We supply steering and control-surface drives to a large maker of radio-controlled models, and they review our contract every year. We need our own standard-size hobby servo: an electric drive that turns a horn to a commanded angle and holds it there.

1. Volume is 500,000 a year. The line must not need trimming by hand.
2. Travel is 90° each way from neutral. Running into the end of travel at full torque must break nothing.
3. On 6 V: 0.4 N m at stall, 0.13 N m lasting, 315°/s without load, and no more than 6 W drawn. Push rods hook onto the horn 14 mm from its axis.
4. Horns have a 25-tooth spline, 5.9 mm across, and need 3 mm of full spline. A 2.6 mm self-tapping screw holds them, up to 6 mm deep.
5. The command is a pulse every 20 ms, neutral at 1520 µs. Without pulses the horn may go free.
6. The lead is 300 mm long with its plug: three sockets at 2.54 mm pitch for 0.64 mm square pins, black ground, red plus in the middle, white signal. A tug must not reach the joints inside.
7. The body drops into a panel opening of 41 x 20.5 mm. Four mounting holes of 4.4 mm lie on 48.8 x 10 mm, each open to the nearer end by a 2.6 mm slot. The output axis lies on the long centre line, 10.2 mm from the middle of the hole pattern, toward the lead.
8. Limits: 60 mm long, 30 mm below the mounting face, 19 mm above it, 42 g with lead.
9. It works from -20 to 60 °C in damp air and dust. It is not put under water.
10. Bought-in items must be available from more than one maker, so that a yearly review cannot stop the line.
11. Our repair bench must be able to open and close it with hand tools.

## Design

### Motor and ratio

The 20.5 mm opening leaves about 17.8 mm inside a walled case, so a round motor of 17 mm fits. A three-pole brushed motor of 17 x 18 mm can be wound for 16,500 rpm free and 2.2 mN m at stall on 6 V.

- Speed: 315°/s is 52.5 rpm, so the ratio may not exceed 16,500 / 52.5 = 314.
- Torque: with 70% efficiency assumed, it must be at least 0.4 / (0.0022 x 0.7) = 260.

I take 278:1. At the horn hole, stall means 0.4 / 0.014 = 29 N.

### Folding the train into 41 mm

| Question | Option | At the brief's limits | Result |
|---|---|---|---|
| Gear shafts | Every gear on its own shaft, in a row | Centres 38.4 + motor radius 8.5 + output wheel radius 8.6 = 55.5 mm | Too long |
| | Compound gears going back and forth on two pins | 20.4 + 8.5 + 8.6 = 37.5 mm | Chosen |
| Stages | Three of 6.5:1 | Last pinion 2.5 mm across, module 0.25: 49 N / (3.2 x 0.25) / 0.5 = 122 MPa | Teeth break |
| | Four | Last module 0.4, about 76 MPa | Chosen |
| Angle sensor | On the third gear | Turns 180 x 2.56 = 461°; a single-turn potentiometer gives 220° | Out of range |
| | On the output axis | 180°, and it sees the output itself | Chosen |
| Case | Box and lid | Needs a separate gear plate, which adds its own error to the gear centres | Loses |
| | Middle case with a deck, and two covers | Motor below and gears above, set from one piece | Chosen |

The motor stands upright at one end, with the potentiometer under the output at the other. The far pin has to stand directly above the motor pinion, so a hollow hood on the deck covers the pinion and carries the pin. The second gear's hub is hollow and fits over the hood.

### Teeth that carry 0.4 N m

| Stage | Teeth | Module | Centres | Face in mesh | Tooth force needed for 0.4 N m at the output, losses left out |
|---|---|---|---|---|---|
| Motor to first gear | 10:62 | 0.25 | 9.0 | 1.1 | 1.2 N |
| First to second | 10:50 | 0.3 | 9.0 | 1.4 | 6 N |
| Second to third | 10:35 | 0.4 | 9.0 | 2.2 | 22 N |
| Third to output | 16:41 | 0.4 | 11.4 | 3.2 | 49 N |

The last stage decides the material: 49 / (3.2 x 0.4) = 38 MPa, and a form factor of about 0.5 makes that 76 MPa. Glass-filled nylon in damp air bears roughly 80 MPa at 60 °C. The three gears that carry the most torque are therefore PA6-GF30; the first gear, which carries the least, is plain PA6. Its wheel is moulded 0.5% small because plain nylon swells in damp air.

Neither choice is proven yet. The motor may give 0.43 N m, which puts 82 MPa on the last stage: it needs a wider face or coarser teeth. The first gear's pinion sees up to 2.2 x 6.2 / 1.5 = 9 N, or 43 MPa by the same sum; whether plain PA6 bears that hot and damp has to be worked out.

### Pins, output bearings and stops

The third gear puts 49 + 22 = 71 N on the middle pin. Over a 7.7 mm span that is 71 x 5.8 x 1.9 / 7.7 = 102 N mm, or about 310 MPa in a 1.5 mm pin, which hardened steel carries. The cover's socket takes 53 N over 1.5 x 2.15 mm, which is 16 MPa in ABS.

The output gear runs below on a 6.1 mm boss of the deck and above in an acetal bushing. The 29 N at the horn loads the bushing with 29 x 11.6 / 7.3 = 46 N, and the teeth add up to 9 N. On 6 x 2 mm that is 4.6 MPa at 52 rpm, so a plain bearing will do. A 7.2 mm shoulder under the bushing takes a pull on the horn.

A lug on the output gear meets ribs in the top cover at 97°, before the potentiometer's ends at 110°. Stall torque there is 0.4 / 0.00575 = 70 N, so each rib has a strut to the side wall.

### Pieces and how they are made

| Piece | Material | Process | What it asks of the shape |
|---|---|---|---|
| Top, middle and bottom case | ABS | Injection moulding | Walls of 1.05 to 1.15 mm, draft, everything drawn along the height |
| First gear | PA6 | Injection moulding | Three gates for roundness, sunk in wells |
| Second, third and output gear | PA6-GF30 | Injection moulding | Three gates each |
| Output bushing | Acetal | Injection moulding | Gate outside the running shoulder |
| Motor pinion | Brass | Turned from drawn pinion wire | Same section throughout |
| Grommet | NBR | Rubber moulding | Slot formed by a slide |
| Label | PET film | Die cutting | Flat, self-adhesive |
| Control board | FR4 | Etched, placed, reflowed | Corners notched for the screws |

At 500,000 a year moulding suits the plastic pieces other than the flat label. The middle case's hooks and hood mouth are formed where the two tool halves shut on each other, so its tool needs no slides. Pin holes and bearing seats need their steel corrected after the first shots, because the fine teeth bear little error in their centres.

Motor, potentiometer, dowel pins, 2 x 32 mm screws, lead and plug are bought.

### Control and lead

A small controller compares the command pulse with the potentiometer and drives a four-MOSFET bridge. Neutral and both ends are stored in the controller, so there is no trimmer. Without pulses the bridge is off.

The three 1.4 mm cores pass a rubber grommet that the case squeezes from 3.3 to 3.0 mm. Behind it they hang in a slack loop before their solder joints.

### Assembly and repair

1. Press the pinion onto the motor and the bushing into the top cover.
2. Press the far pin into the empty middle case, with an anvil through the motor's bore to back the hood. Snap in the potentiometer and press in the motor.
3. Tilt the first gear under the hood and press in the middle pin. Add the second, output and third gears, grease them, and fit the top cover.
4. Lay the board, with lead and grommet already on, over the motor's tags and the potentiometer's legs and solder them, now that all are on their seats. Store the calibration.
5. Fit grommet and bottom cover, drive four screws from below, test, and stick on the label.

The same four screws free both covers, and an 11 x 0.3 mm slot in the lower seam takes a blade. A new motor or potentiometer means unsoldering.

### Check against the brief

- **Volume:** processes suit it; not costed. No hand trimming: there is no trimmer, but the stored calibration is to be tested with the controller's program.
- **Travel:** ±90° with stops at 97°: met by the mechanism. That nothing breaks there isn't shown: the last teeth must be strengthened, and the blow of the running rotor added to the 70 N on the stop ribs, before both are tested.
- **Stall torque:** 2.2 mN m x 278 x 0.7 = 0.43 N m; to be tested, as the efficiency is assumed.
- **Lasting 0.13 N m:** a third of stall; heating to be tested.
- **Speed:** 356°/s before drag; to be tested.
- **Power:** met at stall. A motor of 1 A would use up the whole 6 W, and the controller takes about 0.04 W more. The motor is therefore bought with a limit of 0.95 A at -20 °C, where a copper winding draws about 19% more than at 20 °C. That makes 6 x 0.95 + 0.04 = 5.74 W; that the motor still gives 2.2 mN m is to be tested. Missed when reversing at full speed: back-EMF nearly doubles the current, to as much as 11 W. The controller's program must brake the motor first.
- **Horn:** 3.5 mm of full spline and a 7 mm pilot: met.
- **Command:** to be tested; the controller's program is still to be written.
- **Lead and plug:** sizes met; tug to be tested.
- **Mounting:** holes and axis met. The body is 40.6 x 20.0 mm, but the grommet stands 5.8 mm out, so the servo enters lead end first at a tilt. That is to be tested in the panel.
- **Size:** 54.4 mm long, 27.2 below and 16.8 above the mounting face: met.
- **Mass:** 37 g: met.
- **Climate and dust:** to be tested. The joints have overlapping lips but no gasket.
- **Second sources:** missed for the controller chip, which has a single maker. A second version of the board must take another maker's chip, with the program written for both, at the cost of testing both. The choice of that chip and its circuit, within the same outline and holes, have yet to be worked out. Pins and plug are standard types; a second maker for the long screws, the motor's winding and the potentiometer has yet to be approved.
- **Repair:** met for opening and closing.

There is no clutch, fuse or current limit, so a long stall at full drive in heat would have little or no tooth margin, and the motor could overheat in its closed case. I therefore have the controller's program cut the drive to a third of full when the potentiometer stands still under more than that. Until the cut, the teeth have to bear the full load, for which they are still too weak on paper. With the assumed efficiency this leaves 0.43 / 3 = 0.14 N m; the heating test has to set the delay and show that a hot motor still holds 0.13 N m.

Weak spots that stay open: lost motion at the horn is estimated at 1.7°, and the buyer has yet to say whether that will do. With the widest centres and a dry first gear, the first mesh barely keeps one tooth pair in contact; it needs closer centres or longer teeth. Both go on the test list, as does the long stall.

The model below still has a single controller. I will not release the servo for production until the teeth are settled, the second version of the board is worked out and the cut at stall has passed its test.

design.py (build123d, millimetres) builds the pieces and their assembly, and ends with product, the parts list, where each made piece names the folder of its shop programs. Its other words: bodies: what moves as one, the first standing still; joins: how the copies of a body hold; joints: a tree, each at 0 in the pose drawn; couples: gears, screws, belts and cables; cables: drawn only; order: each copy with the way it comes from, and how far; show: about six seconds of the product at work; yearly: how many are made in a year; spec: the ratings, loads, sizes and flows of such a product; turn: leaves its place by turning; drives: what moves each axis; tolerances: datums, sizes and fits that matter, by piece. Part 1 of 2:

FILE: design.py
"""Standard hobby servo: a brushed motor, four spur stages and a feedback potentiometer in a case of three mouldings."""

import math
from collections import namedtuple
from functools import cache

from build123d import *


# The pieces lie with x along the case, toward the cable end; FACING turns that end to the front.
FACING = Rot(0, 0, -90)
DRAFT = 0.5

# Case
CASE_L, CASE_W, CASE_R = 40.4, 19.8, 1.0
BOTTOM_H, MIDDLE_H = 6.2, 21.0
SEAM = BOTTOM_H + MIDDLE_H
EDGE_R = 0.25
ROOT_R = 0.35  # inside corners  #
SCREW_X, SCREW_Y = 18.0, 7.6
CORNERS = [(sx * SCREW_X, sy * SCREW_Y) for sx in (1, -1) for sy in (1, -1)]
COLUMN_R, SCREW_HOLE, SCREW_PILOT = 2.05, 2.4, 1.65
LIP_H, LIP_PLAY = 0.8, 0.1

# Gear train, from the motor to the output. The pinion's profile shift (the wheel has as much less) and both addenda are in modules.
# The two fine stages have long teeth, which bear an error in their centres; the third, whose small pinion is loaded most, has stout teeth of 25 degrees.
Stage = namedtuple("Stage", "module pinion wheel angle shift pinion_addendum wheel_addendum backlash")
STAGES = [Stage(0.25, 10, 62, 20, 0.7, 1.5, 0.55, 0.05), Stage(0.3, 10, 50, 20, 0.55, 1.4, 0.65, 0.05),
          Stage(0.4, 10, 35, 25, 0.35, 1.25, 0.8, 0.04), Stage(0.4, 16, 41, 20, 0.1, 1.1, 0.9, 0.03)]
ROOT_CLEARANCE = 0.25  # modules
CENTRES = [stage.module * (stage.pinion + stage.wheel) / 2 for stage in STAGES]
OUTPUT_X = 10.2
MIDDLE_X = OUTPUT_X - CENTRES[3]
FAR_X = MIDDLE_X - CENTRES[2]
MOTOR_X = MIDDLE_X - CENTRES[0]
TRAVEL = 90  # commanded, each way from neutral
STOP_ANGLE = 97  # where the lug meets a stop, short of the potentiometer's ends at 110  #

# Heights of the gear train above the floor
DECK_Z = 26.2
END_PLAY = 0.2  # wheels that overlap lie 0.5 apart  #
GEAR1_Z, GEAR1_FACE, GEAR1_H = 26.5, 1.1, 3.2
GEAR1_SWELL = 0.005  # its wheel of plain nylon is moulded smaller by this share, and swells to size in room air  #
GEAR1_PILOT_D, GEAR1_PILOT_H = 3.6, 0.3  # a recess that centres it on the deck's boss until its pin is in  #
GEAR2_Z, GEAR2_FACE, GEAR2_HUB_H, GEAR2_H = 28.1, 1.4, 4.8, 7.8
GEAR2_HUB_D = 8.4
GEAR2_HOLLOW_D, GEAR2_HOLLOW_H = 6.2, 3.7
GEAR3_Z, GEAR3_FACE, GEAR3_H = GEAR1_Z + GEAR1_H, 2.2, 6.2
GEAR3_NOSE_D, GEAR3_NOSE_H = 3.2, 0.3  # the thrust face on which it rides on gear 1  #
GEAR3_RIM_D, GEAR3_DISH, GEAR3_WELL_D, GEAR3_WELL = 10.4, 0.8, 4.2, 1.6  # the cover's pin boss reaches down into the well  #
GATES, GEAR1_GATE_R, GEAR2_GATE_R, GATE_WELL_D, GATE_WELL = 3, 3.4, 4.6, 1.6, 0.3  # wells that keep the gates' stubs off what lies under the wheels  #
PIN_D, MIDDLE_PIN_L, FAR_PIN_L = 1.5, 12, 8
MIDDLE_PIN_Z, FAR_PIN_Z, PIN_PLAY = 25.0, 29.2, 0.1
PIN_PRESS_D, PIN_SOCKET_D, GEAR_BORE = 1.48, 1.53, 1.54  # the pins are pressed into the deck and slide into the cover  #
PIN_BOSS_D, PIN_MOUTH = 3.2, 0.15
COVER_BOSS_DS = [3.8, 2.8]  # round the middle and the far pin
PIN_VENT_D = 1.1  # under the label, where the core pin of the far socket is steadied in the cavity  #

# Output gear, from its underside
OUTPUT_Z, OUTPUT_H = 29.0, 15.0
STEP_D, STEP_H, OUTPUT_FACE = 11.5, 0.7, 3.5
DISH_D, DISH_H = 12.8, 1.2
SHANK_D, SHANK_H, JOURNAL_D = 7.2, 7.2, 6.0  # the shank's shoulder takes a pull on the horn  #
SEAT_BORE, SEAT_DEPTH = 6.18, 2.4
SOCKET_DEPTH, SOCKET_PLAY, SOCKET_MOUTH = 5.6, 0.1, 0.4  # the play is that of each side, beside the ribs  #
SOCKET_RIB_D, SOCKET_RIB_PITCH, SOCKET_GRIP = 0.7, 2.2, 0.025  # two crush ribs on each flat grip the potentiometer's shaft  #
LUG_R, LUG_TOP = 6.8, 6.7
LUG_W = 2.8
SPLINE_TEETH, SPLINE_D, SPLINE_ROOT_D, SPLINE_L, SPLINE_CHAMFER = 25, 5.9, 5.4, 4.4, 0.7  # 25T servo spline
HORN_PILOT, HORN_PILOT_DEPTH, HORN_SINK = 2.1, 7.0, 0.4  # for a 2.6 self-tapping horn screw
BUSH_D, BUSH_BORE, BUSH_H, BUSH_SEAT_D = 9.04, 6.08, 2.2, 9.0  # pressed into the cover  #
BUSH_CHAMFER, BUSH_MOUTH = 0.3, 0.1
BUSH_Z = OUTPUT_Z + SHANK_H + END_PLAY

# Top cover, from the upper seam
TOP_WALL = 1.05
SHOULDER_H, SHOULDER_STEP, ROOF_H, FRAME_H = 8.5, 0.3, 10.3, 11.0
PLATFORM_D, ROOF_W, PLATFORM_BLEND = 19.5, 17.8, 6.0
BOSS_STEPS = [(13.2, 11.8), (10.8, 12.6)]  # diameter, height
COVER_BORE = 6.4  # clear of the journal, which runs in the bushing
FRAME_X0, FRAME_X1, FRAME_RIM, LABEL_SEAT_H = -14.2, -2.0, 0.9, 10.5
FRAME_X = (FRAME_X0 + FRAME_X1) / 2
DISC_D, ARC_D, ARC_H = 4.2, 13.0, 10.0
TAB_SPAN, TAB_W, TAB_T, TAB_R = 54.4, 18.0, 2.5, 1.5
MOUNT_X, MOUNT_Y, MOUNT_D, MOUNT_SLOT = 48.8, 10.0, 4.4, 2.6  # standard servo mounting holes
RIB_W, RIB_H, RIB_L = 1.0, 1.6, 6.0
STOP_T, STOP_INNER_R, STOP_H, STRUT_ANGLE, STRUT_L = 1.3, 4.7, 6.4, 50, 8.5
PILOT_DEPTH = 7.3
LABEL_T, LABEL_PLAY = 0.15, 0.15

# Middle case, from the lower seam
MIDDLE_L, MIDDLE_W = 40.6, 20.0  # 0.1 proud at the lower seam, for the draft  #
MIDDLE_WALL, DECK_T, TOP_LIP_T = 1.1, 1.2, 0.9
DECK_H = DECK_Z - BOTTOM_H
LONG_LIP_X, END_LIP_Y, LIP_GAP = 15.2, 4.8, 6.0
PRY_W, PRY_H, PRY_DEPTH = 11.0, 0.3, 0.6  # the slot in the lower seam at the motor end
HOOD_D, HOOD_BORE, HOOD_FOOT_D, HOOD_FOOT_H, HOOD_CEILING, HOOD_MOUTH = 5.6, 3.8, 8.2, 1.5, 2.3, 0.55
OUTPUT_SEAT_D = 6.1
SEAT_RING_D, SEAT_RIB_T = 8.2, 1.0
POCKET_DEPTH, POCKET_T, POCKET_X = 9.0, 1.0, 5.0
CAN_RIB_D, CAN_RIB_DEPTH, CAN_GRIP = 1.0, 7.0, 0.05  # four crush ribs round the motor's can  #
HOOK_W, HOOK_T, HOOK_BARB, HOOK_NOSE, HOOK_RAMP, SHUT_OFF = 3.0, 0.9, 0.5, 1.7, 30, 3.5
GUIDE_T, GUIDE_X, GUIDE_DEPTH, GUIDE_GRIP = 1.0, 3.0, 5.5, 0.06  # four ribs whose round noses pinch the potentiometer  #
LEDGE_T, LEDGE_Y = 0.95, 7.6  # two of them run on down the wall and seat the board  #

# Bottom cover
FOOT_H, FOOT_INSET, BOTTOM_EDGE_R = 1.5, 1.4, 0.5
BOTTOM_WALL, FLOOR_T, BOTTOM_LIP_T = 1.15, 1.1, 0.6
BOTTOM_LIP_X, BOTTOM_LIP_Y = 14.0, 4.2
POST_X, POST_T, POST_Y = OUTPUT_X + GUIDE_X, 1.1, 7.4
TIP_W, TIP_H, TIP_CRUSH = 0.7, 0.35, 0.04  # a ridge on each post, which the screws crush against the board  #

# Board
BOARD_Z, BOARD_T, BOARD_W, BOARD_X0, BOARD_X1 = 5.4, 1.0, 17.0, -18.8, 17.7
NOTCH_X, NOTCH_Y, NOTCH_R, BOSS_HOLE = 15.5, 5.1, 1.0, 6.0
TAG_HOLE, LEG_HOLE, CORE_HOLE, LEAD_PAD_X, LEAD_PAD_PITCH = 1.7, 1.2, 0.9, 6.5, 2.2
SLACK_R, SLACK_DIP = 5.1, 2.5  # the cores hang in a loop under the board and rise into their holes  #

# Motor, size 020, from its front face
MOTOR_D, MOTOR_L, MOTOR_CAP, MOTOR_BOSS_D, MOTOR_BOSS_H = 17.0, 18.0, 1.5, 6.0, 1.5
MOTOR_SHAFT_D, MOTOR_SHAFT_L, MOTOR_REAR_D, MOTOR_REAR_H = 1.5, 3.7, 5.5, 1.6
TAG_Y, TAG_W, TAG_T, TAG_L, MOTOR_SCREW_Y = 6.2, 1.4, 0.3, 2.2, 5.0
MOTOR_BOSS_BORE = MOTOR_BOSS_D - 0.03  # the boss is pressed in until the face meets its seat  #
MOTOR_Z = BOARD_Z + BOARD_T + MOTOR_L
PINION_H, PINION_BORE, PINION_CHAMFER = 2.0, 1.49, 0.1  # pressed on until it is flush with the shaft's end  #
PINION_Z = MOTOR_Z + MOTOR_SHAFT_L - PINION_H

# Potentiometer, from the face that it seats on
POT_Z, POT_W, POT_H, POT_COLLAR_D, POT_COLLAR_H = 22.5, 11.0, 4.5, 6.0, 2.0
POT_SHAFT_D, POT_SHAFT_L, POT_FLATS, POT_FLAT_L, POT_PLAY = 4.0, 11.7, 2.4, 3.9, 0.1
WIPER_D, WIPER_T, WIPER_Z = 8.0, 1.2, -3.0
LEG_Y, LEG_PITCH, LEG_W, LEG_T, LEG_END_Z = 4.8, 2.5, 0.8, 0.4, 4.4

# Case screws
SCREW_D, SCREW_L, SCREW_THREAD_L, SCREW_PITCH = 2.0, 32, 8, 0.6
HEAD_D, HEAD_H = 3.6, 1.5

# Grommet, from the end wall's outer face on the lead's axis
LEAD_Z, CORE_D = 4.7, 1.4
FLANGE_W, FLANGE_H, FLANGE_T = 6.5, 3.8, 1.2
SNOUT_W, SNOUT_H, SNOUT_L = 6.1, 3.3, 5.8
NECK_W, NECK_H, NECK_L, INNER_FLANGE_W, INNER_FLANGE_T = 6.0, 3.3, 1.3, 8.0, 1.0
GROMMET_SQUEEZE = 0.3  # of the neck by the case, which makes it grip the lead  #

# Plug, three ways at 2.54 pitch for 0.64 square pins, from its rear face
PLUG_L, PLUG_W, PLUG_T, PLUG_PITCH = 13.8, 7.8, 2.7, 2.54
PLUG_GRIP_L, PLUG_GRIP_T, PLUG_CHAMFER, PLUG_MOUTH = 4.5, 0.6, 0.5, 1.7
WAY_W, WAY_H, WAY_L = 1.9, 1.8, 13.0
WINDOW_X0, WINDOW_X1, FINGER_W, FINGER_L, FINGER_BARB = 5.2, 10.4, 1.4, 3.5, 0.35
CONTACT_X, CONTACT_BOX_L, CONTACT_W, CONTACT_H, CONTACT_T = 1.5, 4.2, 1.8, 1.7, 0.2

COIL_CENTRE, COIL_HEADING, COIL_TILT, COIL_STEP = (40, 7, 8.2), -50, 27, 45
COIL = [(10.1, -3.2), (13.6, -4.5), (14.6, -4.5), (15, -3.6), (15.4, -2.2), (14.9, -0.6), (12.3, 1.4), (13.1, 1.4),
        (15.7, 0.9), (13.8, -0.2), (11.9, -0.1), (11.1, 0.1), (11.2, 0.6), (10.8, 1.3), (10.5, 1.6), (11.4, 1.2),
        (13.6, 0.6), (12, 0), (10.1, -0.2), (9, 0.2), (8.9, 1.3), (8.8, 2.9), (8.9, 4.4), (10.2, 5.4)]
PLUG_AT, PLUG_HEADING, PLUG_DIP = (2.7, 15.3, 4.5), 141, 14

LOW = (Align.CENTER, Align.CENTER, Align.MIN)


def slope(degrees):
    return math.tan(math.radians(degrees))


def polar(radius, radians):
    return radius * math.cos(radians), radius * math.sin(radians)


def peg(d, z0, z1, at=((0, 0),), draft=DRAFT, mode=Mode.ADD):
    """Round bosses or holes, d across at z0 and narrowing toward z1."""
    radii = [d / 2, d / 2 - abs(z1 - z0) * slope(draft)][::1 if z1 > z0 else -1]
    with Locations(*[(x, y, min(z0, z1)) for x, y in at]):
        if draft:
            Cone(*radii, abs(z1 - z0), align=LOW, mode=mode)
        else:
            Cylinder(d / 2, abs(z1 - z0), align=LOW, mode=mode)


def draw(outline, z0, z1, draft=DRAFT, mode=Mode.ADD):
    """Extrudes an outline from z0, narrowing toward z1."""
    for face in outline.faces():
        prism = Solid.extrude(Pos(0, 0, z0) * face, (0, 0, z1 - z0))
        walls = [f for f in prism.faces() if abs(f.normal_at().Z) < 0.5]
        add(prism.draft(walls, Plane((0, 0, z0), z_dir=(0, 0, z1 - z0)), draft) if draft else prism, mode=mode)


def oblong(length, width, radius=0, at=((0, 0),)):
    with BuildSketch(mode=Mode.PRIVATE) as outline:
        with Locations(*at):
            RectangleRounded(length, width, radius) if radius else Rectangle(length, width)
    return outline.sketch


def between_columns(length, width, column_r=COLUMN_R, radius=0.6):
    """A rectangle whose corners give way to the four case screws."""
    with BuildSketch(mode=Mode.PRIVATE) as outline:
        Rectangle(length, width)
        with GridLocations(2 * (SCREW_X + column_r), 2 * (SCREW_Y + column_r), 2, 2):
            RectangleRounded(4 * column_r, 4 * column_r, column_r, mode=Mode.SUBTRACT)
        if radius:
            fillet([v for v in outline.vertices() if math.isclose(abs(v.X), length / 2) or math.isclose(abs(v.Y), width / 2)], radius)
    return outline.sketch


def keyhole(d, width, x0):
    """The gear roof: a circle round the output, blended into a strip from there to x0."""
    with BuildSketch(mode=Mode.PRIVATE) as outline:
        with Locations((OUTPUT_X, 0)):
            Circle(d / 2)
            Rectangle(OUTPUT_X - x0, width, align=(Align.MAX, Align.CENTER))
        fillet([v for v in outline.vertices() if v.X > x0 + 1 and math.isclose(abs(v.Y), width / 2)], PLATFORM_BLEND)
    return outline.sketch


def teeth(stage, count, shift, addendum, mate_addendum, phase):
    """Spur teeth with involute flanks and round roots, thinned by half the backlash. A tooth lies on +x, turned on by phase pitches."""
    module, angle = stage.module, math.radians(stage.angle)
    pitch_r, step = module * count / 2, 2 * math.pi / count
    base_r, tip_r, root_r = pitch_r * math.cos(angle), pitch_r + module * addendum, pitch_r - module * (mate_addendum + ROOT_CLEARANCE)
    thick = module * (math.pi / 2 + 2 * shift * math.tan(angle)) - stage.backlash / 2

    def half(r):
        roll = math.acos(min(base_r / r, 1))
        return thick / (2 * pitch_r) + math.tan(angle) - angle - math.tan(roll) + roll

    foot_r = max(base_r, root_r + 0.3 * module)
    flank = [foot_r, (foot_r + tip_r) / 2, tip_r]
    edges = []
    for k in range(count):
        a = (k + phase) * step
        rise, fall = [polar(r, a - half(r)) for r in flank], [polar(r, a + half(r)) for r in flank[::-1]]
        edges += [Edge.make_three_point_arc(*rise), Edge.make_line(rise[-1], fall[0]), Edge.make_three_point_arc(*fall),
                  Edge.make_three_point_arc(fall[-1], polar(root_r, a + step / 2), polar(foot_r, a + step - half(foot_r)))]
    return Face(Wire(edges))


def pinion_teeth(number, phase=0):
    stage = STAGES[number]
    return teeth(stage, stage.pinion, stage.shift, stage.pinion_addendum, stage.wheel_addendum, phase)


def wheel_teeth(number, phase=0, swell=0):
    stage = STAGES[number]._replace(module=STAGES[number].module * (1 - swell))
    return teeth(stage, stage.wheel, -stage.shift, stage.wheel_addendum, stage.pinion_addendum, phase)


def top_edges(builder):
    return builder.faces().sort_by(Axis.Z)[-1].outer_wire().edges()


def bottom_edges(builder):
    return builder.faces().sort_by(Axis.Z)[0].outer_wire().edges()


def circles(builder, z, d0, d1):
    """The full circles at height z whose diameter lies between d0 and d1."""
    return builder.edges().filter_by(GeomType.CIRCLE).filter_by(lambda e: e.is_closed and abs(e.arc_center.Z - z) < 0.001 and d0 < 2 * e.radius < d1)


def mouth(d, z, into, at=((0, 0),), size=0.3):
    """The lead-in chamfer of a hole that opens at z and runs up (into = 1) or down (-1)."""
    peg(d + 2 * size, z, z + into * (size + 0.05), at, draft=45, mode=Mode.SUBTRACT)


# The cover's two pins: their place, the height of the boss that holds their gear down, and the height of their upper end
COVER_PINS = [(MIDDLE_X, GEAR3_Z + GEAR3_H - GEAR3_WELL + END_PLAY - SEAM, MIDDLE_PIN_Z + MIDDLE_PIN_L - SEAM),
              (FAR_X, GEAR2_Z + GEAR2_H + END_PLAY - SEAM, FAR_PIN_Z + FAR_PIN_L - SEAM)]


@cache
def top_cover_room():
    """The hollow of the top cover, less the pin bosses and the two stops."""
    ceiling, roof = SHOULDER_H - TOP_WALL, ROOF_H - TOP_WALL
    with BuildPart(mode=Mode.PRIVATE) as room:
        draw(between_columns(CASE_L - 2 * TOP_WALL, CASE_W - 2 * TOP_WALL), 0, ceiling)
        fillet(top_edges(room), ROOT_R)
        peg(ARC_D - 2 * TOP_WALL, ceiling, ARC_H - TOP_WALL, [(FAR_X, 0)], draft=2)
        fillet(top_edges(room), ROOT_R)
        draw(keyhole(PLATFORM_D - 2 * TOP_WALL - 0.1, ROOF_W - 2 * TOP_WALL, FRAME_X0 + TOP_WALL), ceiling - ROOT_R - 0.1, roof, draft=2)
        fillet(top_edges(room), ROOT_R)
        for (x, boss, _), d in zip(COVER_PINS, COVER_BOSS_DS):
            peg(d, roof, boss, [(x, 0)], draft=3, mode=Mode.SUBTRACT)
        for side in (1, -1):
            # each stop is a rib that the lug meets, and a strut from its tip to the side wall
            tip = Pos(OUTPUT_X, 0) * Rot(0, 0, side * STOP_ANGLE) * Pos(STOP_INNER_R + STOP_T / 2, side * (LUG_W + STOP_T) / 2)
            with BuildSketch(mode=Mode.PRIVATE) as stop:
                with Locations(*[tip * Rot(0, 0, side * angle) * Pos(STRUT_L / 2, 0) for angle in (0, STRUT_ANGLE)]):
                    SlotCenterToCenter(STRUT_L, STOP_T)
                fillet(stop.vertices().sort_by_distance((tip * Rot(0, 0, side * STRUT_ANGLE / 2) * Pos(1.5, 0)).position)[0], ROOT_R)
            draw(stop.sketch, STOP_H, roof, draft=-DRAFT, mode=Mode.SUBTRACT)
    return room.part


def make_top_cover():
    ledge = SHOULDER_H - SHOULDER_STEP
    output = [(OUTPUT_X, 0)]
    frame_l = FRAME_X1 - FRAME_X0
    with BuildPart() as cover:
        draw(oblong(CASE_L, CASE_W, CASE_R), 0, ledge)
        fillet(top_edges(cover), EDGE_R)
        draw(oblong(CASE_L - 1, CASE_W - 1, CASE_R / 2), ledge, SHOULDER_H, draft=10)
        # gear roof: the low arc, the platform, the label frame and the stepped boss
        peg(ARC_D, SHOULDER_H, ARC_H, [(FAR_X, 0)], draft=2)
        fillet(top_edges(cover), EDGE_R)
        draw(keyhole(PLATFORM_D, ROOF_W, FRAME_X), ledge - 0.5, ROOF_H, draft=1)
        fillet(top_edges(cover), EDGE_R)
        draw(oblong(frame_l, ROOF_W, 0.4, [(FRAME_X, 0)]), ledge - 0.5, FRAME_H, draft=1)
        peg(DISC_D, ROOF_H, FRAME_H, [(MIDDLE_X, 0)], draft=3)
        fillet(top_edges(cover), EDGE_R / 2)
        draw(oblong(frame_l - 2 * FRAME_RIM, ROOF_W - 2 * FRAME_RIM, 0.3, [(FRAME_X, 0)]), FRAME_H, LABEL_SEAT_H, draft=5, mode=Mode.SUBTRACT)
        foot = ROOF_H
        for d, high in BOSS_STEPS:
            peg(d, foot, high, output, draft=2)
            fillet(top_edges(cover), 0.35)
            foot = high
        # mounting tabs with their ribs
        with BuildSketch(mode=Mode.PRIVATE) as tabs:
            RectangleRounded(TAB_SPAN, TAB_W, TAB_R)
            with GridLocations(MOUNT_X, MOUNT_Y, 2, 2):
                Circle(MOUNT_D / 2, mode=Mode.SUBTRACT)
            with GridLocations(TAB_SPAN, MOUNT_Y, 2, 2):
                Rectangle(TAB_SPAN - MOUNT_X, MOUNT_SLOT, mode=Mode.SUBTRACT)
            fillet([v for v in tabs.vertices() if abs(v.X) > MOUNT_X / 2 and abs(abs(v.Y) - MOUNT_Y / 2) < MOUNT_SLOT * 0.6], EDGE_R)
        draw(tabs.sketch, 0, TAB_T, draft=1)
        for side in (1, -1):
            with BuildSketch(Plane.XZ):
                root = CASE_L / 2 - 0.2
                Polygon(*[(side * root, TAB_T), (side * (root + RIB_L), TAB_T), (side * root, TAB_T + RIB_H)][::side], align=None)
            extrude(amount=RIB_W / 2, both=True)
        # inside  #
        add(top_cover_room(), mode=Mode.SUBTRACT)
        peg(BUSH_SEAT_D, ROOF_H - TOP_WALL, BUSH_Z + BUSH_H - SEAM, output, draft=0, mode=Mode.SUBTRACT)
        mouth(BUSH_SEAT_D, ROOF_H - TOP_WALL, 1, output)
        peg(COVER_BORE, ROOF_H, BOSS_STEPS[-1][1], output, draft=0, mode=Mode.SUBTRACT)
        for x, boss, top in COVER_PINS:
            peg(PIN_SOCKET_D, boss, top + PIN_PLAY, [(x, 0)], draft=0, mode=Mode.SUBTRACT)
            mouth(PIN_SOCKET_D, boss, 1, [(x, 0)], size=PIN_MOUTH + 0.05)
        peg(PIN_VENT_D, ROOF_H - TOP_WALL, LABEL_SEAT_H, [(FAR_X, 0)], draft=0, mode=Mode.SUBTRACT)
        peg(SCREW_PILOT, 0, PILOT_DEPTH, CORNERS, mode=Mode.SUBTRACT)
        mouth(SCREW_PILOT, 0, 1, CORNERS)
    return cover.part


@cache
def middle_case_room():
    """The hollow under the deck, less the motor's pocket with its ribs, the seats, the guides and the board's ledges."""
    under = DECK_H - DECK_T
    motor, pot = [(MOTOR_X, 0)], [(OUTPUT_X, 0)]
    with BuildPart(mode=Mode.PRIVATE) as pocket:
        peg(MOTOR_D + 0.2 + 2 * POCKET_T + 0.3, under, under - POCKET_DEPTH, motor)
        draw(oblong(MOTOR_D, 2 * MOTOR_D, 0, [(MOTOR_X + POCKET_X + MOTOR_D / 2, 0)]), under, under - POCKET_DEPTH, mode=Mode.INTERSECT)
        draw(oblong(POCKET_T + 0.15, MIDDLE_W, 0, [(MOTOR_X + POCKET_X + POCKET_T / 2 - 0.2, 0)]), under, under - POCKET_DEPTH)
        peg(MOTOR_D + 0.2, under, under - POCKET_DEPTH, motor, draft=-DRAFT, mode=Mode.SUBTRACT)
    with BuildPart(mode=Mode.PRIVATE) as room:
        draw(between_columns(MIDDLE_L - 2 * MIDDLE_WALL, MIDDLE_W - 2 * MIDDLE_WALL), 0, under)
        fillet(top_edges(room), ROOT_R)
        add(pocket.part, mode=Mode.SUBTRACT)
        peg(SEAT_RING_D + 0.2, under, MOTOR_Z - BOTTOM_H, motor, draft=5, mode=Mode.SUBTRACT)
        peg(PIN_BOSS_D + 0.2, under, MOTOR_Z - BOTTOM_H, [(MIDDLE_X, 0)], draft=5, mode=Mode.SUBTRACT)
        peg(SEAT_RING_D, under, POT_Z - BOTTOM_H, pot, draft=1, mode=Mode.SUBTRACT)
        ribs = [(MOTOR_X + x, y) for x, y in (polar((MOTOR_D + CAN_RIB_D) / 2 - CAN_GRIP, k * math.pi / 2) for k in range(4))]
        peg(CAN_RIB_D, under, under - CAN_RIB_DEPTH, ribs, mode=Mode.SUBTRACT)
        guides = [(OUTPUT_X + sx * GUIDE_X, sy * (POT_W / 2 - GUIDE_GRIP + 2)) for sx in (1, -1) for sy in (1, -1)]
        draw(oblong(GUIDE_T, 4, 0.4, guides), under, under - GUIDE_DEPTH, mode=Mode.SUBTRACT)
        ledges = [(POST_X, sy * (LEDGE_Y + 1)) for sy in (1, -1)]
        draw(oblong(LEDGE_T, 2, 0.3, ledges), under - GUIDE_DEPTH, BOARD_Z + BOARD_T - BOTTOM_H, mode=Mode.SUBTRACT)
    return room.part


def hook_wedge(profile):
    """The two hooks, or their windows: a profile (x from the output axis, z), widening upward by the shut-off angle."""
    barb = POT_Z - POT_H - POT_PLAY - BOTTOM_H
    low, high = min(z for _, z in profile), max(z for _, z in profile)
    half = [HOOK_W / 2 + (z - barb) * slope(SHUT_OFF) for z in (low, high)]
    with BuildPart(mode=Mode.PRIVATE) as wedge:
        for side in (1, -1):
            with BuildSketch(Plane.XZ):
                Polygon(*[(OUTPUT_X + side * x, z) for x, z in profile][::side], align=None)
            extrude(amount=HOOK_W, both=True)
        with BuildSketch(Plane.YZ):
            Polygon((-half[0], low), (half[0], low), (half[1], high), (-half[1], high), align=None)
        extrude(amount=CASE_L, both=True, mode=Mode.INTERSECT)
    return wedge.part


def hook_windows():
    """The room above each barb, open through the deck."""
    barb, face = POT_Z - POT_H - POT_PLAY - BOTTOM_H, POT_W / 2 + POT_PLAY
    tip, rise, drop = face - HOOK_BARB, DECK_H - barb, HOOK_BARB * slope(HOOK_RAMP)
    return hook_wedge([(tip, barb - drop), (face, barb), (face + rise * slope(DRAFT + 0.2), DECK_H), (tip - (rise + drop) * slope(SHUT_OFF), DECK_H)])


def hood_mouth():
    """Where gear 1 reaches under the far pin to the motor pinion."""
    with BuildPart(mode=Mode.PRIVATE) as gap:
        with Locations((MOTOR_X + HOOD_MOUTH, 0, DECK_H)):
            Box(HOOD_FOOT_D, HOOD_FOOT_D + 1, HOOD_CEILING, align=(Align.MIN, Align.CENTER, Align.MIN))
    return gap.part


def pry_slot():
    with BuildPart(mode=Mode.PRIVATE) as slot:
        draw(oblong(2 * PRY_DEPTH + 0.1, PRY_W, 0, [(-MIDDLE_L / 2, 0)]), 0, PRY_H, draft=5)
    return slot.part


def bottom_lips(play):
    """The lips of the bottom cover, or with play their rebates in the middle case."""
    thick = BOTTOM_LIP_T + 2 * play
    x, y = CASE_L / 2 - BOTTOM_WALL + BOTTOM_LIP_T / 2, CASE_W / 2 - BOTTOM_WALL + BOTTOM_LIP_T / 2
    return [oblong(2 * (BOTTOM_LIP_X + play), thick, 0, [(0, y), (0, -y)]), oblong(thick, 2 * (BOTTOM_LIP_Y + play), 0, [(-x, 0)])]


def make_middle_case():
    under = DECK_H - DECK_T
    motor, middle, output = [(MOTOR_X, 0)], [(MIDDLE_X, 0)], [(OUTPUT_X, 0)]
    lip_x, lip_y = CASE_L / 2 - TOP_WALL - LIP_PLAY - TOP_LIP_T / 2, CASE_W / 2 - TOP_WALL - LIP_PLAY - TOP_LIP_T / 2
    hood_top = GEAR2_Z + GEAR2_HOLLOW_H - BOTTOM_H
    barb, face = POT_Z - POT_H - POT_PLAY - BOTTOM_H, POT_W / 2 + POT_PLAY
    with BuildPart() as case:
        draw(oblong(MIDDLE_L, MIDDLE_W, CASE_R + 0.1), 0, MIDDLE_H)
        add(middle_case_room(), mode=Mode.SUBTRACT)
        for rebate in bottom_lips(LIP_PLAY):
            draw(rebate, 0, LIP_H + 0.1, draft=2, mode=Mode.SUBTRACT)
        add(pry_slot(), mode=Mode.SUBTRACT)
        # sunk deck, and the lip that sets the top cover, open beside gear 1
        draw(between_columns(2 * lip_x - TOP_LIP_T, 2 * lip_y - TOP_LIP_T, radius=0), MIDDLE_H, DECK_H, draft=2, mode=Mode.SUBTRACT)
        draw(oblong(LIP_GAP, 2 * lip_y + 0.5, 0, middle), MIDDLE_H, DECK_H, draft=2, mode=Mode.SUBTRACT)
        for x0, x1 in ((-LONG_LIP_X, MIDDLE_X - LIP_GAP / 2), (MIDDLE_X + LIP_GAP / 2, LONG_LIP_X)):
            draw(oblong(x1 - x0, TOP_LIP_T, 0, [((x0 + x1) / 2, lip_y), ((x0 + x1) / 2, -lip_y)]), MIDDLE_H, MIDDLE_H + LIP_H, draft=4)
        draw(oblong(TOP_LIP_T, 2 * END_LIP_Y, 0, [(lip_x, 0), (-lip_x, 0)]), MIDDLE_H, MIDDLE_H + LIP_H, draft=4)
        # hood over the motor pinion, which carries the far pin  #
        peg(HOOD_FOOT_D, DECK_H, DECK_H + HOOD_FOOT_H, motor, draft=2)
        peg(HOOD_D, DECK_H + HOOD_FOOT_H, hood_top - 0.3, motor, draft=1)
        peg(PIN_BOSS_D, hood_top - 0.3, hood_top, motor, draft=10)
        add(hood_mouth(), mode=Mode.SUBTRACT)
        peg(MOTOR_BOSS_BORE, MOTOR_Z - BOTTOM_H, DECK_H, motor, draft=0, mode=Mode.SUBTRACT)
        mouth(MOTOR_BOSS_BORE, MOTOR_Z - BOTTOM_H, 1, motor)
        peg(HOOD_BORE, DECK_H, DECK_H + HOOD_CEILING, motor, draft=1, mode=Mode.SUBTRACT)
        peg(PIN_PRESS_D, hood_top, FAR_PIN_Z - BOTTOM_H, motor, draft=0, mode=Mode.SUBTRACT)
        mouth(PIN_PRESS_D, hood_top, -1, motor, size=PIN_MOUTH)
        # seat of gear 1 and the middle pin  #
        pilot_top = GEAR1_Z + GEAR1_PILOT_H - BOTTOM_H
        peg(GEAR1_PILOT_D, DECK_H, pilot_top, middle, draft=20)
        peg(PIN_PRESS_D, pilot_top, MIDDLE_PIN_Z - BOTTOM_H, middle, draft=0, mode=Mode.SUBTRACT)
        mouth(PIN_PRESS_D, pilot_top, -1, middle, size=PIN_MOUTH)
        # hollow boss on which the output gear runs, and the potentiometer's seat under it
        seat_top = OUTPUT_Z + SEAT_DEPTH - BOTTOM_H
        draw(oblong(SEAT_RIB_T, 2 * lip_y, 0, output), DECK_H, MIDDLE_H - 0.1, draft=2)
        peg(OUTPUT_SEAT_D + 0.3, DECK_H, OUTPUT_Z - 0.3 - BOTTOM_H, output, draft=1)
        peg(OUTPUT_SEAT_D, DECK_H, seat_top - 0.3, output, draft=0)
        peg(OUTPUT_SEAT_D, seat_top - 0.3, seat_top, output, draft=30)
        peg(POT_COLLAR_D + POT_PLAY, POT_Z - BOTTOM_H, under, output, draft=0, mode=Mode.SUBTRACT)
        mouth(POT_COLLAR_D + POT_PLAY, POT_Z - BOTTOM_H, 1, output)
        peg(POT_SHAFT_D + 0.3, under, seat_top, output, mode=Mode.SUBTRACT)
        # two hooks under the potentiometer
        crest = barb - HOOK_BARB * slope(HOOK_RAMP)
        add(hook_wedge([(face - HOOK_BARB, crest), (face - HOOK_BARB, crest - 0.3), (face + 0.2, barb - HOOK_NOSE), (face + HOOK_T, barb - HOOK_NOSE),
                        (face + HOOK_T + 0.2, under), (face, under), (face, barb)]))
        add(hook_windows(), mode=Mode.SUBTRACT)
        for end in (0, MIDDLE_H):
            peg(SCREW_HOLE, end, MIDDLE_H / 2, CORNERS, mode=Mode.SUBTRACT)
    return case.part


def grommet_notch():
    with BuildPart(mode=Mode.PRIVATE) as notch:
        draw(oblong(3 * BOTTOM_WALL, NECK_W - GROMMET_SQUEEZE / 3, 0, [(CASE_L / 2, 0)]), BOTTOM_H, BOTTOM_H - NECK_H + GROMMET_SQUEEZE, draft=3)
    return notch.part


@cache
def bottom_cover_room():
    """The hollow of the bottom cover, less the four posts that press the board against the motor and the ledges."""
    inset = FOOT_INSET + FLOOR_T
    with BuildPart(mode=Mode.PRIVATE) as room:
        draw(between_columns(CASE_L - 2 * BOTTOM_WALL, CASE_W - 2 * BOTTOM_WALL), BOTTOM_H, FOOT_H + FLOOR_T, draft=1)
        fillet(bottom_edges(room), ROOT_R)
        draw(between_columns(CASE_L - 2 * inset, CASE_W - 2 * inset, COLUMN_R + FLOOR_T), FOOT_H + FLOOR_T, FLOOR_T, draft=3)
        fillet(bottom_edges(room), ROOT_R)
        posts = [(sx * POST_X, sy * (POST_Y + 1)) for sx in (1, -1) for sy in (1, -1)]
        draw(oblong(POST_T, 2, 0.3, posts), FLOOR_T, BOARD_Z + TIP_CRUSH - TIP_H, mode=Mode.SUBTRACT)
        draw(oblong(TIP_W, 1.5, 0, posts), BOARD_Z + TIP_CRUSH - TIP_H, BOARD_Z + TIP_CRUSH, draft=30, mode=Mode.SUBTRACT)
    return room.part


def make_bottom_cover():
    with BuildPart() as cover:
        draw(oblong(CASE_L, CASE_W, CASE_R), BOTTOM_H, FOOT_H, draft=1)
        fillet(bottom_edges(cover), BOTTOM_EDGE_R)
        draw(between_columns(CASE_L - 2 * FOOT_INSET, CASE_W - 2 * FOOT_INSET, radius=0.4), FOOT_H, 0, draft=3)
        fillet(bottom_edges(cover), EDGE_R)
        add(bottom_cover_room(), mode=Mode.SUBTRACT)
        for lip in bottom_lips(0):
            draw(lip, BOTTOM_H, BOTTOM_H + LIP_H, draft=3)
        add(grommet_notch(), mode=Mode.SUBTRACT)
        peg(SCREW_HOLE - 0.1, BOTTOM_H, FOOT_H, CORNERS, mode=Mode.SUBTRACT)
    return cover.part


def pin_bore(z0, z1):
    peg(GEAR_BORE, z0, z1, draft=0, mode=Mode.SUBTRACT)
    mouth(GEAR_BORE, z0, 1, size=PIN_MOUTH)


def gate_wells(radius):
    peg(GATE_WELL_D, 0, GATE_WELL, [polar(radius, 2 * math.pi * k / GATES) for k in range(GATES)], draft=20, mode=Mode.SUBTRACT)


def make_gear_1():
    with BuildPart() as gear:
        extrude(wheel_teeth(0, phase=0.5, swell=GEAR1_SWELL), GEAR1_FACE)
        extrude(pinion_teeth(1, phase=0.5), GEAR1_H)
        peg(GEAR1_PILOT_D, 0, GEAR1_PILOT_H, draft=20, mode=Mode.SUBTRACT)
        gate_wells(GEAR1_GATE_R)
        pin_bore(GEAR1_PILOT_H, GEAR1_H)
        mouth(GEAR_BORE, GEAR1_H, -1, size=PIN_MOUTH)
    return gear.part


def make_gear_2():
    with BuildPart() as gear:
        extrude(wheel_teeth(1), GEAR2_FACE)
        peg(GEAR2_HUB_D, GEAR2_FACE, GEAR2_HUB_H, draft=1)
        fillet(top_edges(gear), 0.4)
        extrude(Pos(0, 0, GEAR2_HUB_H) * pinion_teeth(2), GEAR2_H - GEAR2_HUB_H)
        peg(GEAR2_HOLLOW_D, 0, GEAR2_HOLLOW_H, draft=1, mode=Mode.SUBTRACT)
        fillet(circles(gear, GEAR2_FACE, 0, 2 * GEAR2_HUB_D) + circles(gear, GEAR2_HOLLOW_H, 0, GEAR2_HUB_D), ROOT_R)
        gate_wells(GEAR2_GATE_R)
        pin_bore(GEAR2_HOLLOW_H, GEAR2_H)
    return gear.part


def make_gear_3():
    with BuildPart() as gear:
        peg(GEAR3_NOSE_D, GEAR3_NOSE_H, 0, draft=10)
        extrude(Pos(0, 0, GEAR3_NOSE_H) * pinion_teeth(3), GEAR3_H - GEAR3_FACE - GEAR3_NOSE_H)
        extrude(Pos(0, 0, GEAR3_H - GEAR3_FACE) * wheel_teeth(2), GEAR3_FACE)
        peg(GEAR3_RIM_D, GEAR3_H, GEAR3_H - GEAR3_DISH, draft=5, mode=Mode.SUBTRACT)
        fillet(circles(gear, GEAR3_H - GEAR3_DISH, 0, GEAR3_RIM_D), ROOT_R)
        peg(GEAR3_WELL_D, GEAR3_H - GEAR3_DISH, GEAR3_H - GEAR3_WELL, draft=5, mode=Mode.SUBTRACT)
        pin_bore(0, GEAR3_H - GEAR3_WELL)
    return gear.part


def flatted(d, flats):
    with BuildSketch(mode=Mode.PRIVATE) as outline:
        Circle(d / 2)
        Rectangle(flats, 2 * d, mode=Mode.INTERSECT)
    return outline.sketch


def make_output_gear():
    rim, foot, step = STEP_H + OUTPUT_FACE, OUTPUT_H - SPLINE_L, 2 * math.pi / SPLINE_TEETH
    with BuildPart() as gear:
        peg(STEP_D, STEP_H, 0, draft=5)
        extrude(Pos(0, 0, STEP_H) * wheel_teeth(3), OUTPUT_FACE)
        peg(DISH_D, rim, rim - DISH_H, draft=3, mode=Mode.SUBTRACT)
        peg(SHANK_D + 0.1, rim - DISH_H, SHANK_H, draft=DRAFT + 0.2)
        fillet(circles(gear, rim - DISH_H, 0, DISH_D) + circles(gear, STEP_H, 0, DISH_D), ROOT_R)
        draw(oblong(LUG_R, LUG_W, 0.3, [(LUG_R / 2, 0)]), rim - DISH_H, LUG_TOP)  # stop lug
        peg(JOURNAL_D, SHANK_H, foot, draft=0)
        with BuildSketch(Plane.XY.offset(foot)):
            tooth = [(SPLINE_ROOT_D, -0.42), (SPLINE_D, -0.12), (SPLINE_D, 0.12), (SPLINE_ROOT_D, 0.42)]
            Polygon(*[polar(d / 2, (k + part) * step) for k in range(SPLINE_TEETH) for d, part in tooth], align=None)
        extrude(amount=SPLINE_L)
        with BuildSketch(Plane.XZ):
            Polygon((SPLINE_D / 2 - SPLINE_CHAMFER, OUTPUT_H), (SPLINE_D / 2 + SPLINE_CHAMFER, OUTPUT_H - 2 * SPLINE_CHAMFER), (SPLINE_D / 2 + SPLINE_CHAMFER, OUTPUT_H), align=None)
        revolve(axis=Axis.Z, mode=Mode.SUBTRACT)
        peg(HORN_PILOT + 0.05, OUTPUT_H, OUTPUT_H - HORN_PILOT_DEPTH, mode=Mode.SUBTRACT)
        mouth(HORN_PILOT, OUTPUT_H, -1, size=HORN_SINK)
        # bearing bore, and the socket that turns the potentiometer  #
        peg(SEAT_BORE, 0, SEAT_DEPTH, draft=0, mode=Mode.SUBTRACT)
        mouth(SEAT_BORE, 0, 1)
        draw(flatted(POT_SHAFT_D + 2 * SOCKET_PLAY, POT_FLATS + 2 * SOCKET_PLAY), SEAT_DEPTH, SOCKET_DEPTH, draft=0, mode=Mode.SUBTRACT)
        ribs = [(sx * ((POT_FLATS + SOCKET_RIB_D) / 2 - SOCKET_GRIP), sy * SOCKET_RIB_PITCH / 2) for sx in (1, -1) for sy in (1, -1)]
        peg(SOCKET_RIB_D, SEAT_DEPTH, SOCKET_DEPTH, ribs, draft=0)
        draw(flatted(POT_SHAFT_D + 2 * SOCKET_MOUTH, POT_FLATS + 2 * SOCKET_MOUTH), SEAT_DEPTH, SEAT_DEPTH + 2 * SOCKET_MOUTH, draft=30, mode=Mode.SUBTRACT)
    return gear.part


def make_output_bushing():
    with BuildPart() as bushing:
        peg(BUSH_D, 0, BUSH_H, draft=0)
        chamfer(top_edges(bushing), BUSH_CHAMFER)
        chamfer(bottom_edges(bushing), BUSH_CHAMFER)
        peg(BUSH_BORE, 0, BUSH_H, draft=0, mode=Mode.SUBTRACT)
        mouth(BUSH_BORE, 0, 1, size=BUSH_MOUTH)
        mouth(BUSH_BORE, BUSH_H, -1, size=BUSH_MOUTH)
    return bushing.part


def make_motor_pinion():
    with BuildPart() as pinion:
        extrude(pinion_teeth(0), PINION_H)
        peg(PINION_BORE, 0, PINION_H, draft=0, mode=Mode.SUBTRACT)
        mouth(PINION_BORE, 0, 1, size=PINION_CHAMFER)
    return pinion.part


def make_grommet():
    """Built along x, with z up; the three cores lie side by side in its slot."""
    with BuildPart() as grommet:
        for x0, length, width, high, radius in ((-NECK_L - INNER_FLANGE_T, INNER_FLANGE_T, INNER_FLANGE_W, FLANGE_H, 0.5), (-NECK_L, NECK_L, NECK_W, NECK_H, 0.1), (0, FLANGE_T, FLANGE_W, FLANGE_H, 0.5)):
            with BuildSketch(Plane.YZ.offset(x0)):
                RectangleRounded(width, high, radius)
            extrude(amount=length)
        with BuildSketch(Plane.YZ.offset(FLANGE_T)):
            RectangleRounded(SNOUT_W, SNOUT_H, 0.6)
        extrude(amount=SNOUT_L - FLANGE_T, taper=2)
        fillet(grommet.faces().sort_by(Axis.X)[-1].edges(), EDGE_R)
        with BuildSketch(Plane.YZ):
            SlotCenterToCenter(2 * CORE_D, CORE_D)
        extrude(amount=SNOUT_L, both=True, mode=Mode.SUBTRACT)
    return grommet.part


def label_size():
    return FRAME_X1 - FRAME_X0 - 2 * (FRAME_RIM + LABEL_PLAY), ROOF_W - 2 * (FRAME_RIM + LABEL_PLAY), 0.5


def make_label():
    with BuildPart() as label:
        extrude(oblong(*label_size()), LABEL_T)
    return label.part


TAG_HOLES = [(MOTOR_X, side * TAG_Y) for side in (1, -1)]
LEG_HOLES = [(OUTPUT_X + k * LEG_PITCH, LEG_Y) for k in (-1, 0, 1)]
CORE_HOLES = [(LEAD_PAD_X, k * LEAD_PAD_PITCH) for k in (-1, 0, 1)]  # black, red, white


def board_outline():
    with BuildSketch(mode=Mode.PRIVATE) as outline:
        with Locations(((BOARD_X0 + BOARD_X1) / 2, 0)):
            Rectangle(BOARD_X1 - BOARD_X0, BOARD_W)
        with GridLocations(2 * NOTCH_X + 8, 2 * NOTCH_Y + 8, 2, 2):
            RectangleRounded(8, 8, NOTCH_R, mode=Mode.SUBTRACT)
        with Locations((MOTOR_X, 0)):
            Circle(BOSS_HOLE / 2, mode=Mode.SUBTRACT)
    return outline.sketch


def make_board():
    with BuildPart() as board:
        extrude(board_outline(), BOARD_T)
        for d, holes in ((TAG_HOLE, TAG_HOLES), (LEG_HOLE, LEG_HOLES), (CORE_HOLE, CORE_HOLES)):
            peg(d, 0, BOARD_T, holes, draft=0, mode=Mode.SUBTRACT)
    return board.part

def make_motor():
    with BuildPart() as motor:
        peg(MOTOR_D, MOTOR_CAP - MOTOR_L, 0, draft=0)
        fillet(top_edges(motor), 0.7)
        peg(MOTOR_D - 0.8, -MOTOR_L, MOTOR_CAP - MOTOR_L, draft=0)  # brush cap
        peg(MOTOR_BOSS_D, 0, MOTOR_BOSS_H, draft=0)
        fillet(top_edges(motor), 0.3)
        peg(MOTOR_REAR_D, -MOTOR_L - MOTOR_REAR_H, -MOTOR_L, draft=0)
        fillet(bottom_edges(motor), 0.5)
        draw(oblong(TAG_W, TAG_T, 0, [(0, TAG_Y), (0, -TAG_Y)]), -MOTOR_L, -MOTOR_L - TAG_L, draft=0)
        peg(2, 0, -1.5, [(0, MOTOR_SCREW_Y), (0, -MOTOR_SCREW_Y)], draft=0, mode=Mode.SUBTRACT)
        peg(MOTOR_SHAFT_D + 0.04, MOTOR_BOSS_H, -MOTOR_L - 0.6, draft=0, mode=Mode.SUBTRACT)
    return motor.part


def make_motor_shaft():
    with BuildPart() as shaft:
        peg(MOTOR_SHAFT_D, -MOTOR_L - 0.5, MOTOR_SHAFT_L, draft=0)
        chamfer(top_edges(shaft), 0.2)
    return shaft.part


def make_potentiometer():
    with BuildPart() as pot:
        draw(oblong(POT_W, POT_W, 0.6), -POT_H, 0, draft=0)
        chamfer(top_edges(pot), 0.3)
        peg(POT_COLLAR_D, 0, POT_COLLAR_H, draft=0)
        chamfer(top_edges(pot), 0.3)
        draw(oblong(LEG_W, LEG_T, 0, [(x - OUTPUT_X, y) for x, y in LEG_HOLES]), -POT_H, LEG_END_Z - POT_Z, draft=0)
        peg(POT_SHAFT_D + 0.06, -POT_H, POT_COLLAR_H, draft=0, mode=Mode.SUBTRACT)
        peg(WIPER_D + 0.4, WIPER_Z - 0.02, WIPER_Z + WIPER_T + 0.02, draft=0, mode=Mode.SUBTRACT)
    return pot.part


def make_potentiometer_shaft():
    with BuildPart() as shaft:
        peg(POT_SHAFT_D, -POT_H, POT_SHAFT_L - POT_FLAT_L, draft=0)
        peg(WIPER_D, WIPER_Z, WIPER_Z + WIPER_T, draft=0)
        draw(flatted(POT_SHAFT_D, POT_FLATS), POT_SHAFT_L - POT_FLAT_L, POT_SHAFT_L, draft=0)
        chamfer(top_edges(shaft), 0.4)
    return shaft.part


def make_pin(length):
    """ISO 8734 hardened dowel pin."""
    with BuildPart() as pin:
        peg(PIN_D, 0, length, draft=0)
        chamfer(pin.edges().filter_by(GeomType.CIRCLE), 0.15)
    return pin.part


def make_case_screw():
    with BuildPart() as screw:
        peg(HEAD_D, 0, HEAD_H, draft=0)
        fillet(top_edges(screw), 0.9)
        for arm in ((2.0, 0.5), (0.5, 2.0)):  # cross recess
            draw(oblong(*arm), HEAD_H, HEAD_H - 0.9, draft=8, mode=Mode.SUBTRACT)
        peg(SCREW_D, -SCREW_L, 0, draft=0)
        chamfer(bottom_edges(screw), 0.4)
    return screw.part


WAYS = [k * PLUG_PITCH for k in (-1, 0, 1)]  # black, red, white


def make_plug_housing():
    with BuildPart() as plug:
        with BuildSketch(Plane.YZ) as section:
            Rectangle(PLUG_W, PLUG_T)
            chamfer(section.vertices().group_by(Axis.Y)[0], PLUG_CHAMFER)
        extrude(amount=PLUG_L)
        draw(oblong(PLUG_GRIP_L, PLUG_W, 0, [(PLUG_GRIP_L / 2, 0)]), 0, -PLUG_T / 2 - PLUG_GRIP_T, draft=0)
        for y in WAYS:
            draw(oblong(WAY_L, WAY_W, 0, [(WAY_L / 2, y)]), -WAY_H / 2, WAY_H / 2, draft=0, mode=Mode.SUBTRACT)
            draw(oblong(WINDOW_X1 - WINDOW_X0, WAY_W, 0, [((WINDOW_X0 + WINDOW_X1) / 2, y)]), 0, PLUG_T / 2, draft=0, mode=Mode.SUBTRACT)
            with BuildSketch(Plane((PLUG_L, y, 0), x_dir=(0, 1, 0), z_dir=(-1, 0, 0))):  # funnel for the pin
                Rectangle(PLUG_MOUTH, PLUG_MOUTH)
            extrude(amount=PLUG_L - WAY_L, taper=25, mode=Mode.SUBTRACT)
            with BuildSketch(Plane.XZ.offset(-y)):  # retaining finger
                tip = WINDOW_X0 + FINGER_L
                Polygon((WINDOW_X0, WAY_H / 2), (tip - 1.2, WAY_H / 2), (tip, CONTACT_H / 2 - FINGER_BARB), (tip, PLUG_T / 2), (WINDOW_X0, PLUG_T / 2), align=None)
            extrude(amount=FINGER_W / 2, both=True)
    return plug.part


def make_plug_contact():
    box_x = WAY_L - CONTACT_BOX_L
    with BuildPart() as contact:
        for x0, x1, top in ((CONTACT_X, box_x - 2.4, CONTACT_H / 2), (box_x - 2.4, box_x, 0), (box_x, WAY_L, CONTACT_H / 2)):  # crimp, neck, socket
            draw(oblong(x1 - x0, CONTACT_W, 0, [((x0 + x1) / 2, 0)]), -CONTACT_H / 2, top, draft=0)
        with BuildSketch(Plane.YZ.offset(CONTACT_X)):
            Circle(CORE_D / 2)
        extrude(amount=box_x - CONTACT_X, mode=Mode.SUBTRACT)
        with BuildSketch(Plane.YZ.offset(box_x)):
            Rectangle(CONTACT_W - 2 * CONTACT_T, CONTACT_H - 2 * CONTACT_T)
        extrude(amount=CONTACT_BOX_L, mode=Mode.SUBTRACT)
    return contact.part


COIL_PLACE = Pos(*COIL_CENTRE) * Rot(0, 0, COIL_HEADING) * Rot(0, COIL_TILT, 0)
PLUG_PLACE = COIL_PLACE * Pos(*PLUG_AT) * Rot(0, 0, PLUG_HEADING) * Rot(0, PLUG_DIP, 0)


def on_axis(x, z, y=0):
    return FACING * Pos(x, y, z)


def spot(x, y, z, frame=Location()):
    return [round(v, 3) for v in (FACING * frame * Pos(x, y, z)).position]


def slack_loop(k):
    """A core from its hole in the board, through the bottom of the loop and its inflection, to the grommet: points and headings."""
    rise, fall = math.acos(1 - (BOARD_Z - LEAD_Z + SLACK_DIP) / SLACK_R), math.acos(1 - SLACK_DIP / (2 * SLACK_R))
    low_x, low_z = LEAD_PAD_X + SLACK_R * math.sin(rise), LEAD_Z - SLACK_DIP
    spread = LEAD_PAD_PITCH - CORE_D
    return [["case", spot(x, k * (CORE_D + fan * spread), z), spot(math.cos(climb), 0, math.sin(climb))]
            for x, z, fan, climb in ((LEAD_PAD_X, BOARD_Z, 1, -rise), (low_x, low_z, 0.5, 0), (low_x + SLACK_R * math.sin(fall), low_z + SLACK_DIP / 2, 0.1, fall))]


def core_path(k):
    """One core of the lead, from its pad to its contact: k is -1 for black, 0 for red and 1 for white."""
    wall, y = MIDDLE_L / 2, k * CORE_D
    points = [spot(x, y, LEAD_Z) for x in (wall - NECK_L - INNER_FLANGE_T, wall + 1.5, wall + SNOUT_L)]
    for x, side, z, twist in ((29, -0.1, 4.6, 0), (34, -0.4, 4.3, 10), (39.5, -0.1, 3.6, 35), (45, 2.2, 2.7, 65)):  # it turns on edge
        points.append(spot(0, y, 0, Pos(x, side, z) * Rot(twist, 0, 0)))
    for step, (radius, lift) in enumerate(COIL, 1):
        points.append(spot(*polar(radius, math.radians(step * COIL_STEP)), lift + y, COIL_PLACE))
    for x, side, z, spread, twist in ((-10.5, 2, -2.3, CORE_D, 65), (-5, 0.4, -0.6, 1.8, 25), (0, 0, 0, PLUG_PITCH, 0), (CONTACT_X + 2, 0, 0, PLUG_PITCH, 0)):  # it fans out
        points.append(spot(0, k * spread, 0, PLUG_PLACE * Pos(x, side, z) * Rot(twist, 0, 0)))
    ways = [(Vector(b) - Vector(a)).normalized() for a, b in zip([points[0], *points], [*points[1:], points[-1]])]
    ways[:3] = [Vector(spot(1, 0, 0))] * 3
    ways[-2] = ways[-1]
    return slack_loop(k) + [["case", point, [round(v, 3) for v in way]] for point, way in zip(points, ways)]


if __name__ == "__main__":
    screw, contact = make_case_screw(), make_plug_contact()
    assembly = Compound(children=[
        on_axis(0, BOTTOM_H) * make_middle_case(),  # Middle case-1
        on_axis(0, 0) * make_bottom_cover(),  # Bottom cover-1
        on_axis(0, SEAM) * make_top_cover(),  # Top cover-1
        on_axis(FRAME_X, SEAM + LABEL_SEAT_H) * make_label(),  # Label-1
        *[on_axis(x, FOOT_H, y) * Rot(180, 0, 0) * screw for x, y in CORNERS],  # Case screw
        on_axis(0, BOARD_Z) * make_board(),  # Control board-1
        on_axis(MOTOR_X, MOTOR_Z) * make_motor(),  # Motor-1
        on_axis(MOTOR_X, MOTOR_Z) * make_motor_shaft(),  # Motor shaft-1
        on_axis(MOTOR_X, PINION_Z) * make_motor_pinion(),  # Motor pinion-1
        on_axis(OUTPUT_X, POT_Z) * make_potentiometer(),  # Potentiometer-1
        on_axis(OUTPUT_X, POT_Z) * make_potentiometer_shaft(),  # Potentiometer shaft-1
        on_axis(MIDDLE_X, MIDDLE_PIN_Z) * make_pin(MIDDLE_PIN_L),  # Middle pin-1
        on_axis(FAR_X, FAR_PIN_Z) * make_pin(FAR_PIN_L),  # Far pin-1
        on_axis(MIDDLE_X, GEAR1_Z) * make_gear_1(),  # First gear-1
        on_axis(FAR_X, GEAR2_Z) * make_gear_2(),  # Second gear-1
        on_axis(MIDDLE_X, GEAR3_Z) * make_gear_3(),  # Third gear-1
        on_axis(OUTPUT_X, OUTPUT_Z) * make_output_gear(),  # Output gear-1
        on_axis(OUTPUT_X, BUSH_Z) * make_output_bushing(),  # Output bushing-1
        on_axis(MIDDLE_L / 2, LEAD_Z) * make_grommet(),  # Grommet-1
        FACING * PLUG_PLACE * make_plug_housing(),  # Plug housing-1
        *[FACING * PLUG_PLACE * Pos(0, y, 0) * contact for y in WAYS],  # Plug contact
    ])

UP, DOWN = [0, 0, 1], [0, 0, -1]
BLACK, WHITE = "#2a2829 plastic", "#f4f1ee plastic"
MOTOR = "brushed DC motor 020, 17 x 18, three-pole ferrite, 6 V, 16500 rpm, stall 2.2 mN m, 0.95 A at most at -20 C"
POTENTIOMETER = "servo potentiometer 5k linear, 11 mm square, 220 deg, flatted shaft, long legs"
PLUG = "servo plug, female, 3 ways at 2.54 mm, with crimp contacts, 3 A"
SCREWS, CONTACTS = [f"Case screw-{k}" for k in range(1, 5)], [f"Plug contact-{k}" for k in range(1, 4)]
# The sockets, bores and journals set the centres of the gears and their play; their steel is corrected after the first shots.
TRUE = {"position": 0.12}
PRESS_BAND, BORE_BAND, JOURNAL_BAND = {"size": [-0.04, 0.04]}, {"size": [-0.03, 0.05]}, {"size": [-0.05, 0.03]}
STALL, HORN_R, STOP_R = 0.4, 14, (STOP_INNER_R + LUG_R) / 2  # N m at 6 V, and the radii at which it acts
RATIOS = [-stage.wheel / stage.pinion for stage in STAGES]

product = {
    "name": "Standard hobby RC servo",
    "yearly": 500000,
    "pieces": {
        "Top cover": {"folder": "top_cover", "material": "ABS", "finish": BLACK},
        "Middle case": {"folder": "middle_case", "material": "ABS", "finish": BLACK},
        "Bottom cover": {"folder": "bottom_cover", "material": "ABS", "finish": BLACK},
        "Label": {"folder": "label", "material": "PET", "finish": "#6e5f5c plastic"},
        "First gear": {"folder": "first_gear", "material": "PA6", "finish": WHITE},
        "Second gear": {"folder": "second_gear", "material": "PA6-GF30", "finish": WHITE},
        "Third gear": {"folder": "third_gear", "material": "PA6-GF30", "finish": WHITE},
        "Output gear": {"folder": "output_gear", "material": "PA6-GF30", "finish": WHITE},
        "Output bushing": {"folder": "output_bushing", "material": "acetal (POM)", "finish": WHITE},
        "Motor pinion": {"folder": "motor_pinion", "material": "brass C360", "finish": "brass"},
        "Grommet": {"folder": "grommet", "material": "rubber NBR", "finish": "black rubber"},
        "Control board": {"folder": "control_board", "material": "FR4", "finish": "green plastic"},
        "Motor": {"bought": MOTOR, "material": "steel", "finish": "zinc steel", "grams": 15},
        "Motor shaft": {"bought": MOTOR, "material": "steel", "finish": "steel", "grams": 0.3},
        "Potentiometer": {"bought": POTENTIOMETER, "material": "PBT-GF30", "finish": "black plastic", "grams": 1.4},
        "Potentiometer shaft": {"bought": POTENTIOMETER, "material": "acetal (POM)", "finish": "black plastic", "grams": 0.3},
        "Middle pin": {"bought": f"hardened dowel pin ISO 8734 {PIN_D} x {MIDDLE_PIN_L}", "material": "bearing steel 100Cr6", "finish": "steel", "grams": 0.17},
        "Far pin": {"bought": f"hardened dowel pin ISO 8734 {PIN_D} x {FAR_PIN_L}", "material": "bearing steel 100Cr6", "finish": "steel", "grams": 0.11},
        "Case screw": {"bought": f"thread-forming screw for plastics {SCREW_D:g} x {SCREW_L}, pan head, cross recess, nickel plated", "material": "steel", "finish": "nickel", "grams": 0.8,
                       "threads": [{"male": True, "d": SCREW_D, "pitch": -SCREW_PITCH, "from": [0, 0, SCREW_THREAD_L - SCREW_L], "to": [0, 0, -SCREW_L]}]},
        "Plug housing": {"bought": PLUG, "material": "PBT-GF30", "finish": BLACK, "grams": 0.3},
        "Plug contact": {"bought": PLUG, "material": "phosphor bronze", "finish": "nickel", "grams": 0.08},
    },
    "bodies": {
        "case": ["Middle case-1"],
        "output": ["Output gear-1", "Potentiometer shaft-1"],
        "third gear": ["Third gear-1"],
        "second gear": ["Second gear-1"],
        "first gear": ["First gear-1"],
        "rotor": ["Motor shaft-1", "Motor pinion-1"],
    },
    "joins": [
        ["Motor pinion-1", "Motor shaft-1", "press"],
        ["Motor-1", "Middle case-1", "press"],
        ["Middle pin-1", "Middle case-1", "press"],
        ["Far pin-1", "Middle case-1", "press"],
        ["Output bushing-1", "Top cover-1", "press"],
        ["Output gear-1", "Potentiometer shaft-1", "press"],
        ["Motor-1", "Control board-1", "solder"],
        ["Potentiometer-1", "Control board-1", "solder"],
        ["Potentiometer-1", "Middle case-1", "snap"],
        ["Label-1", "Top cover-1", "glue"],  # self-adhesive
    ],
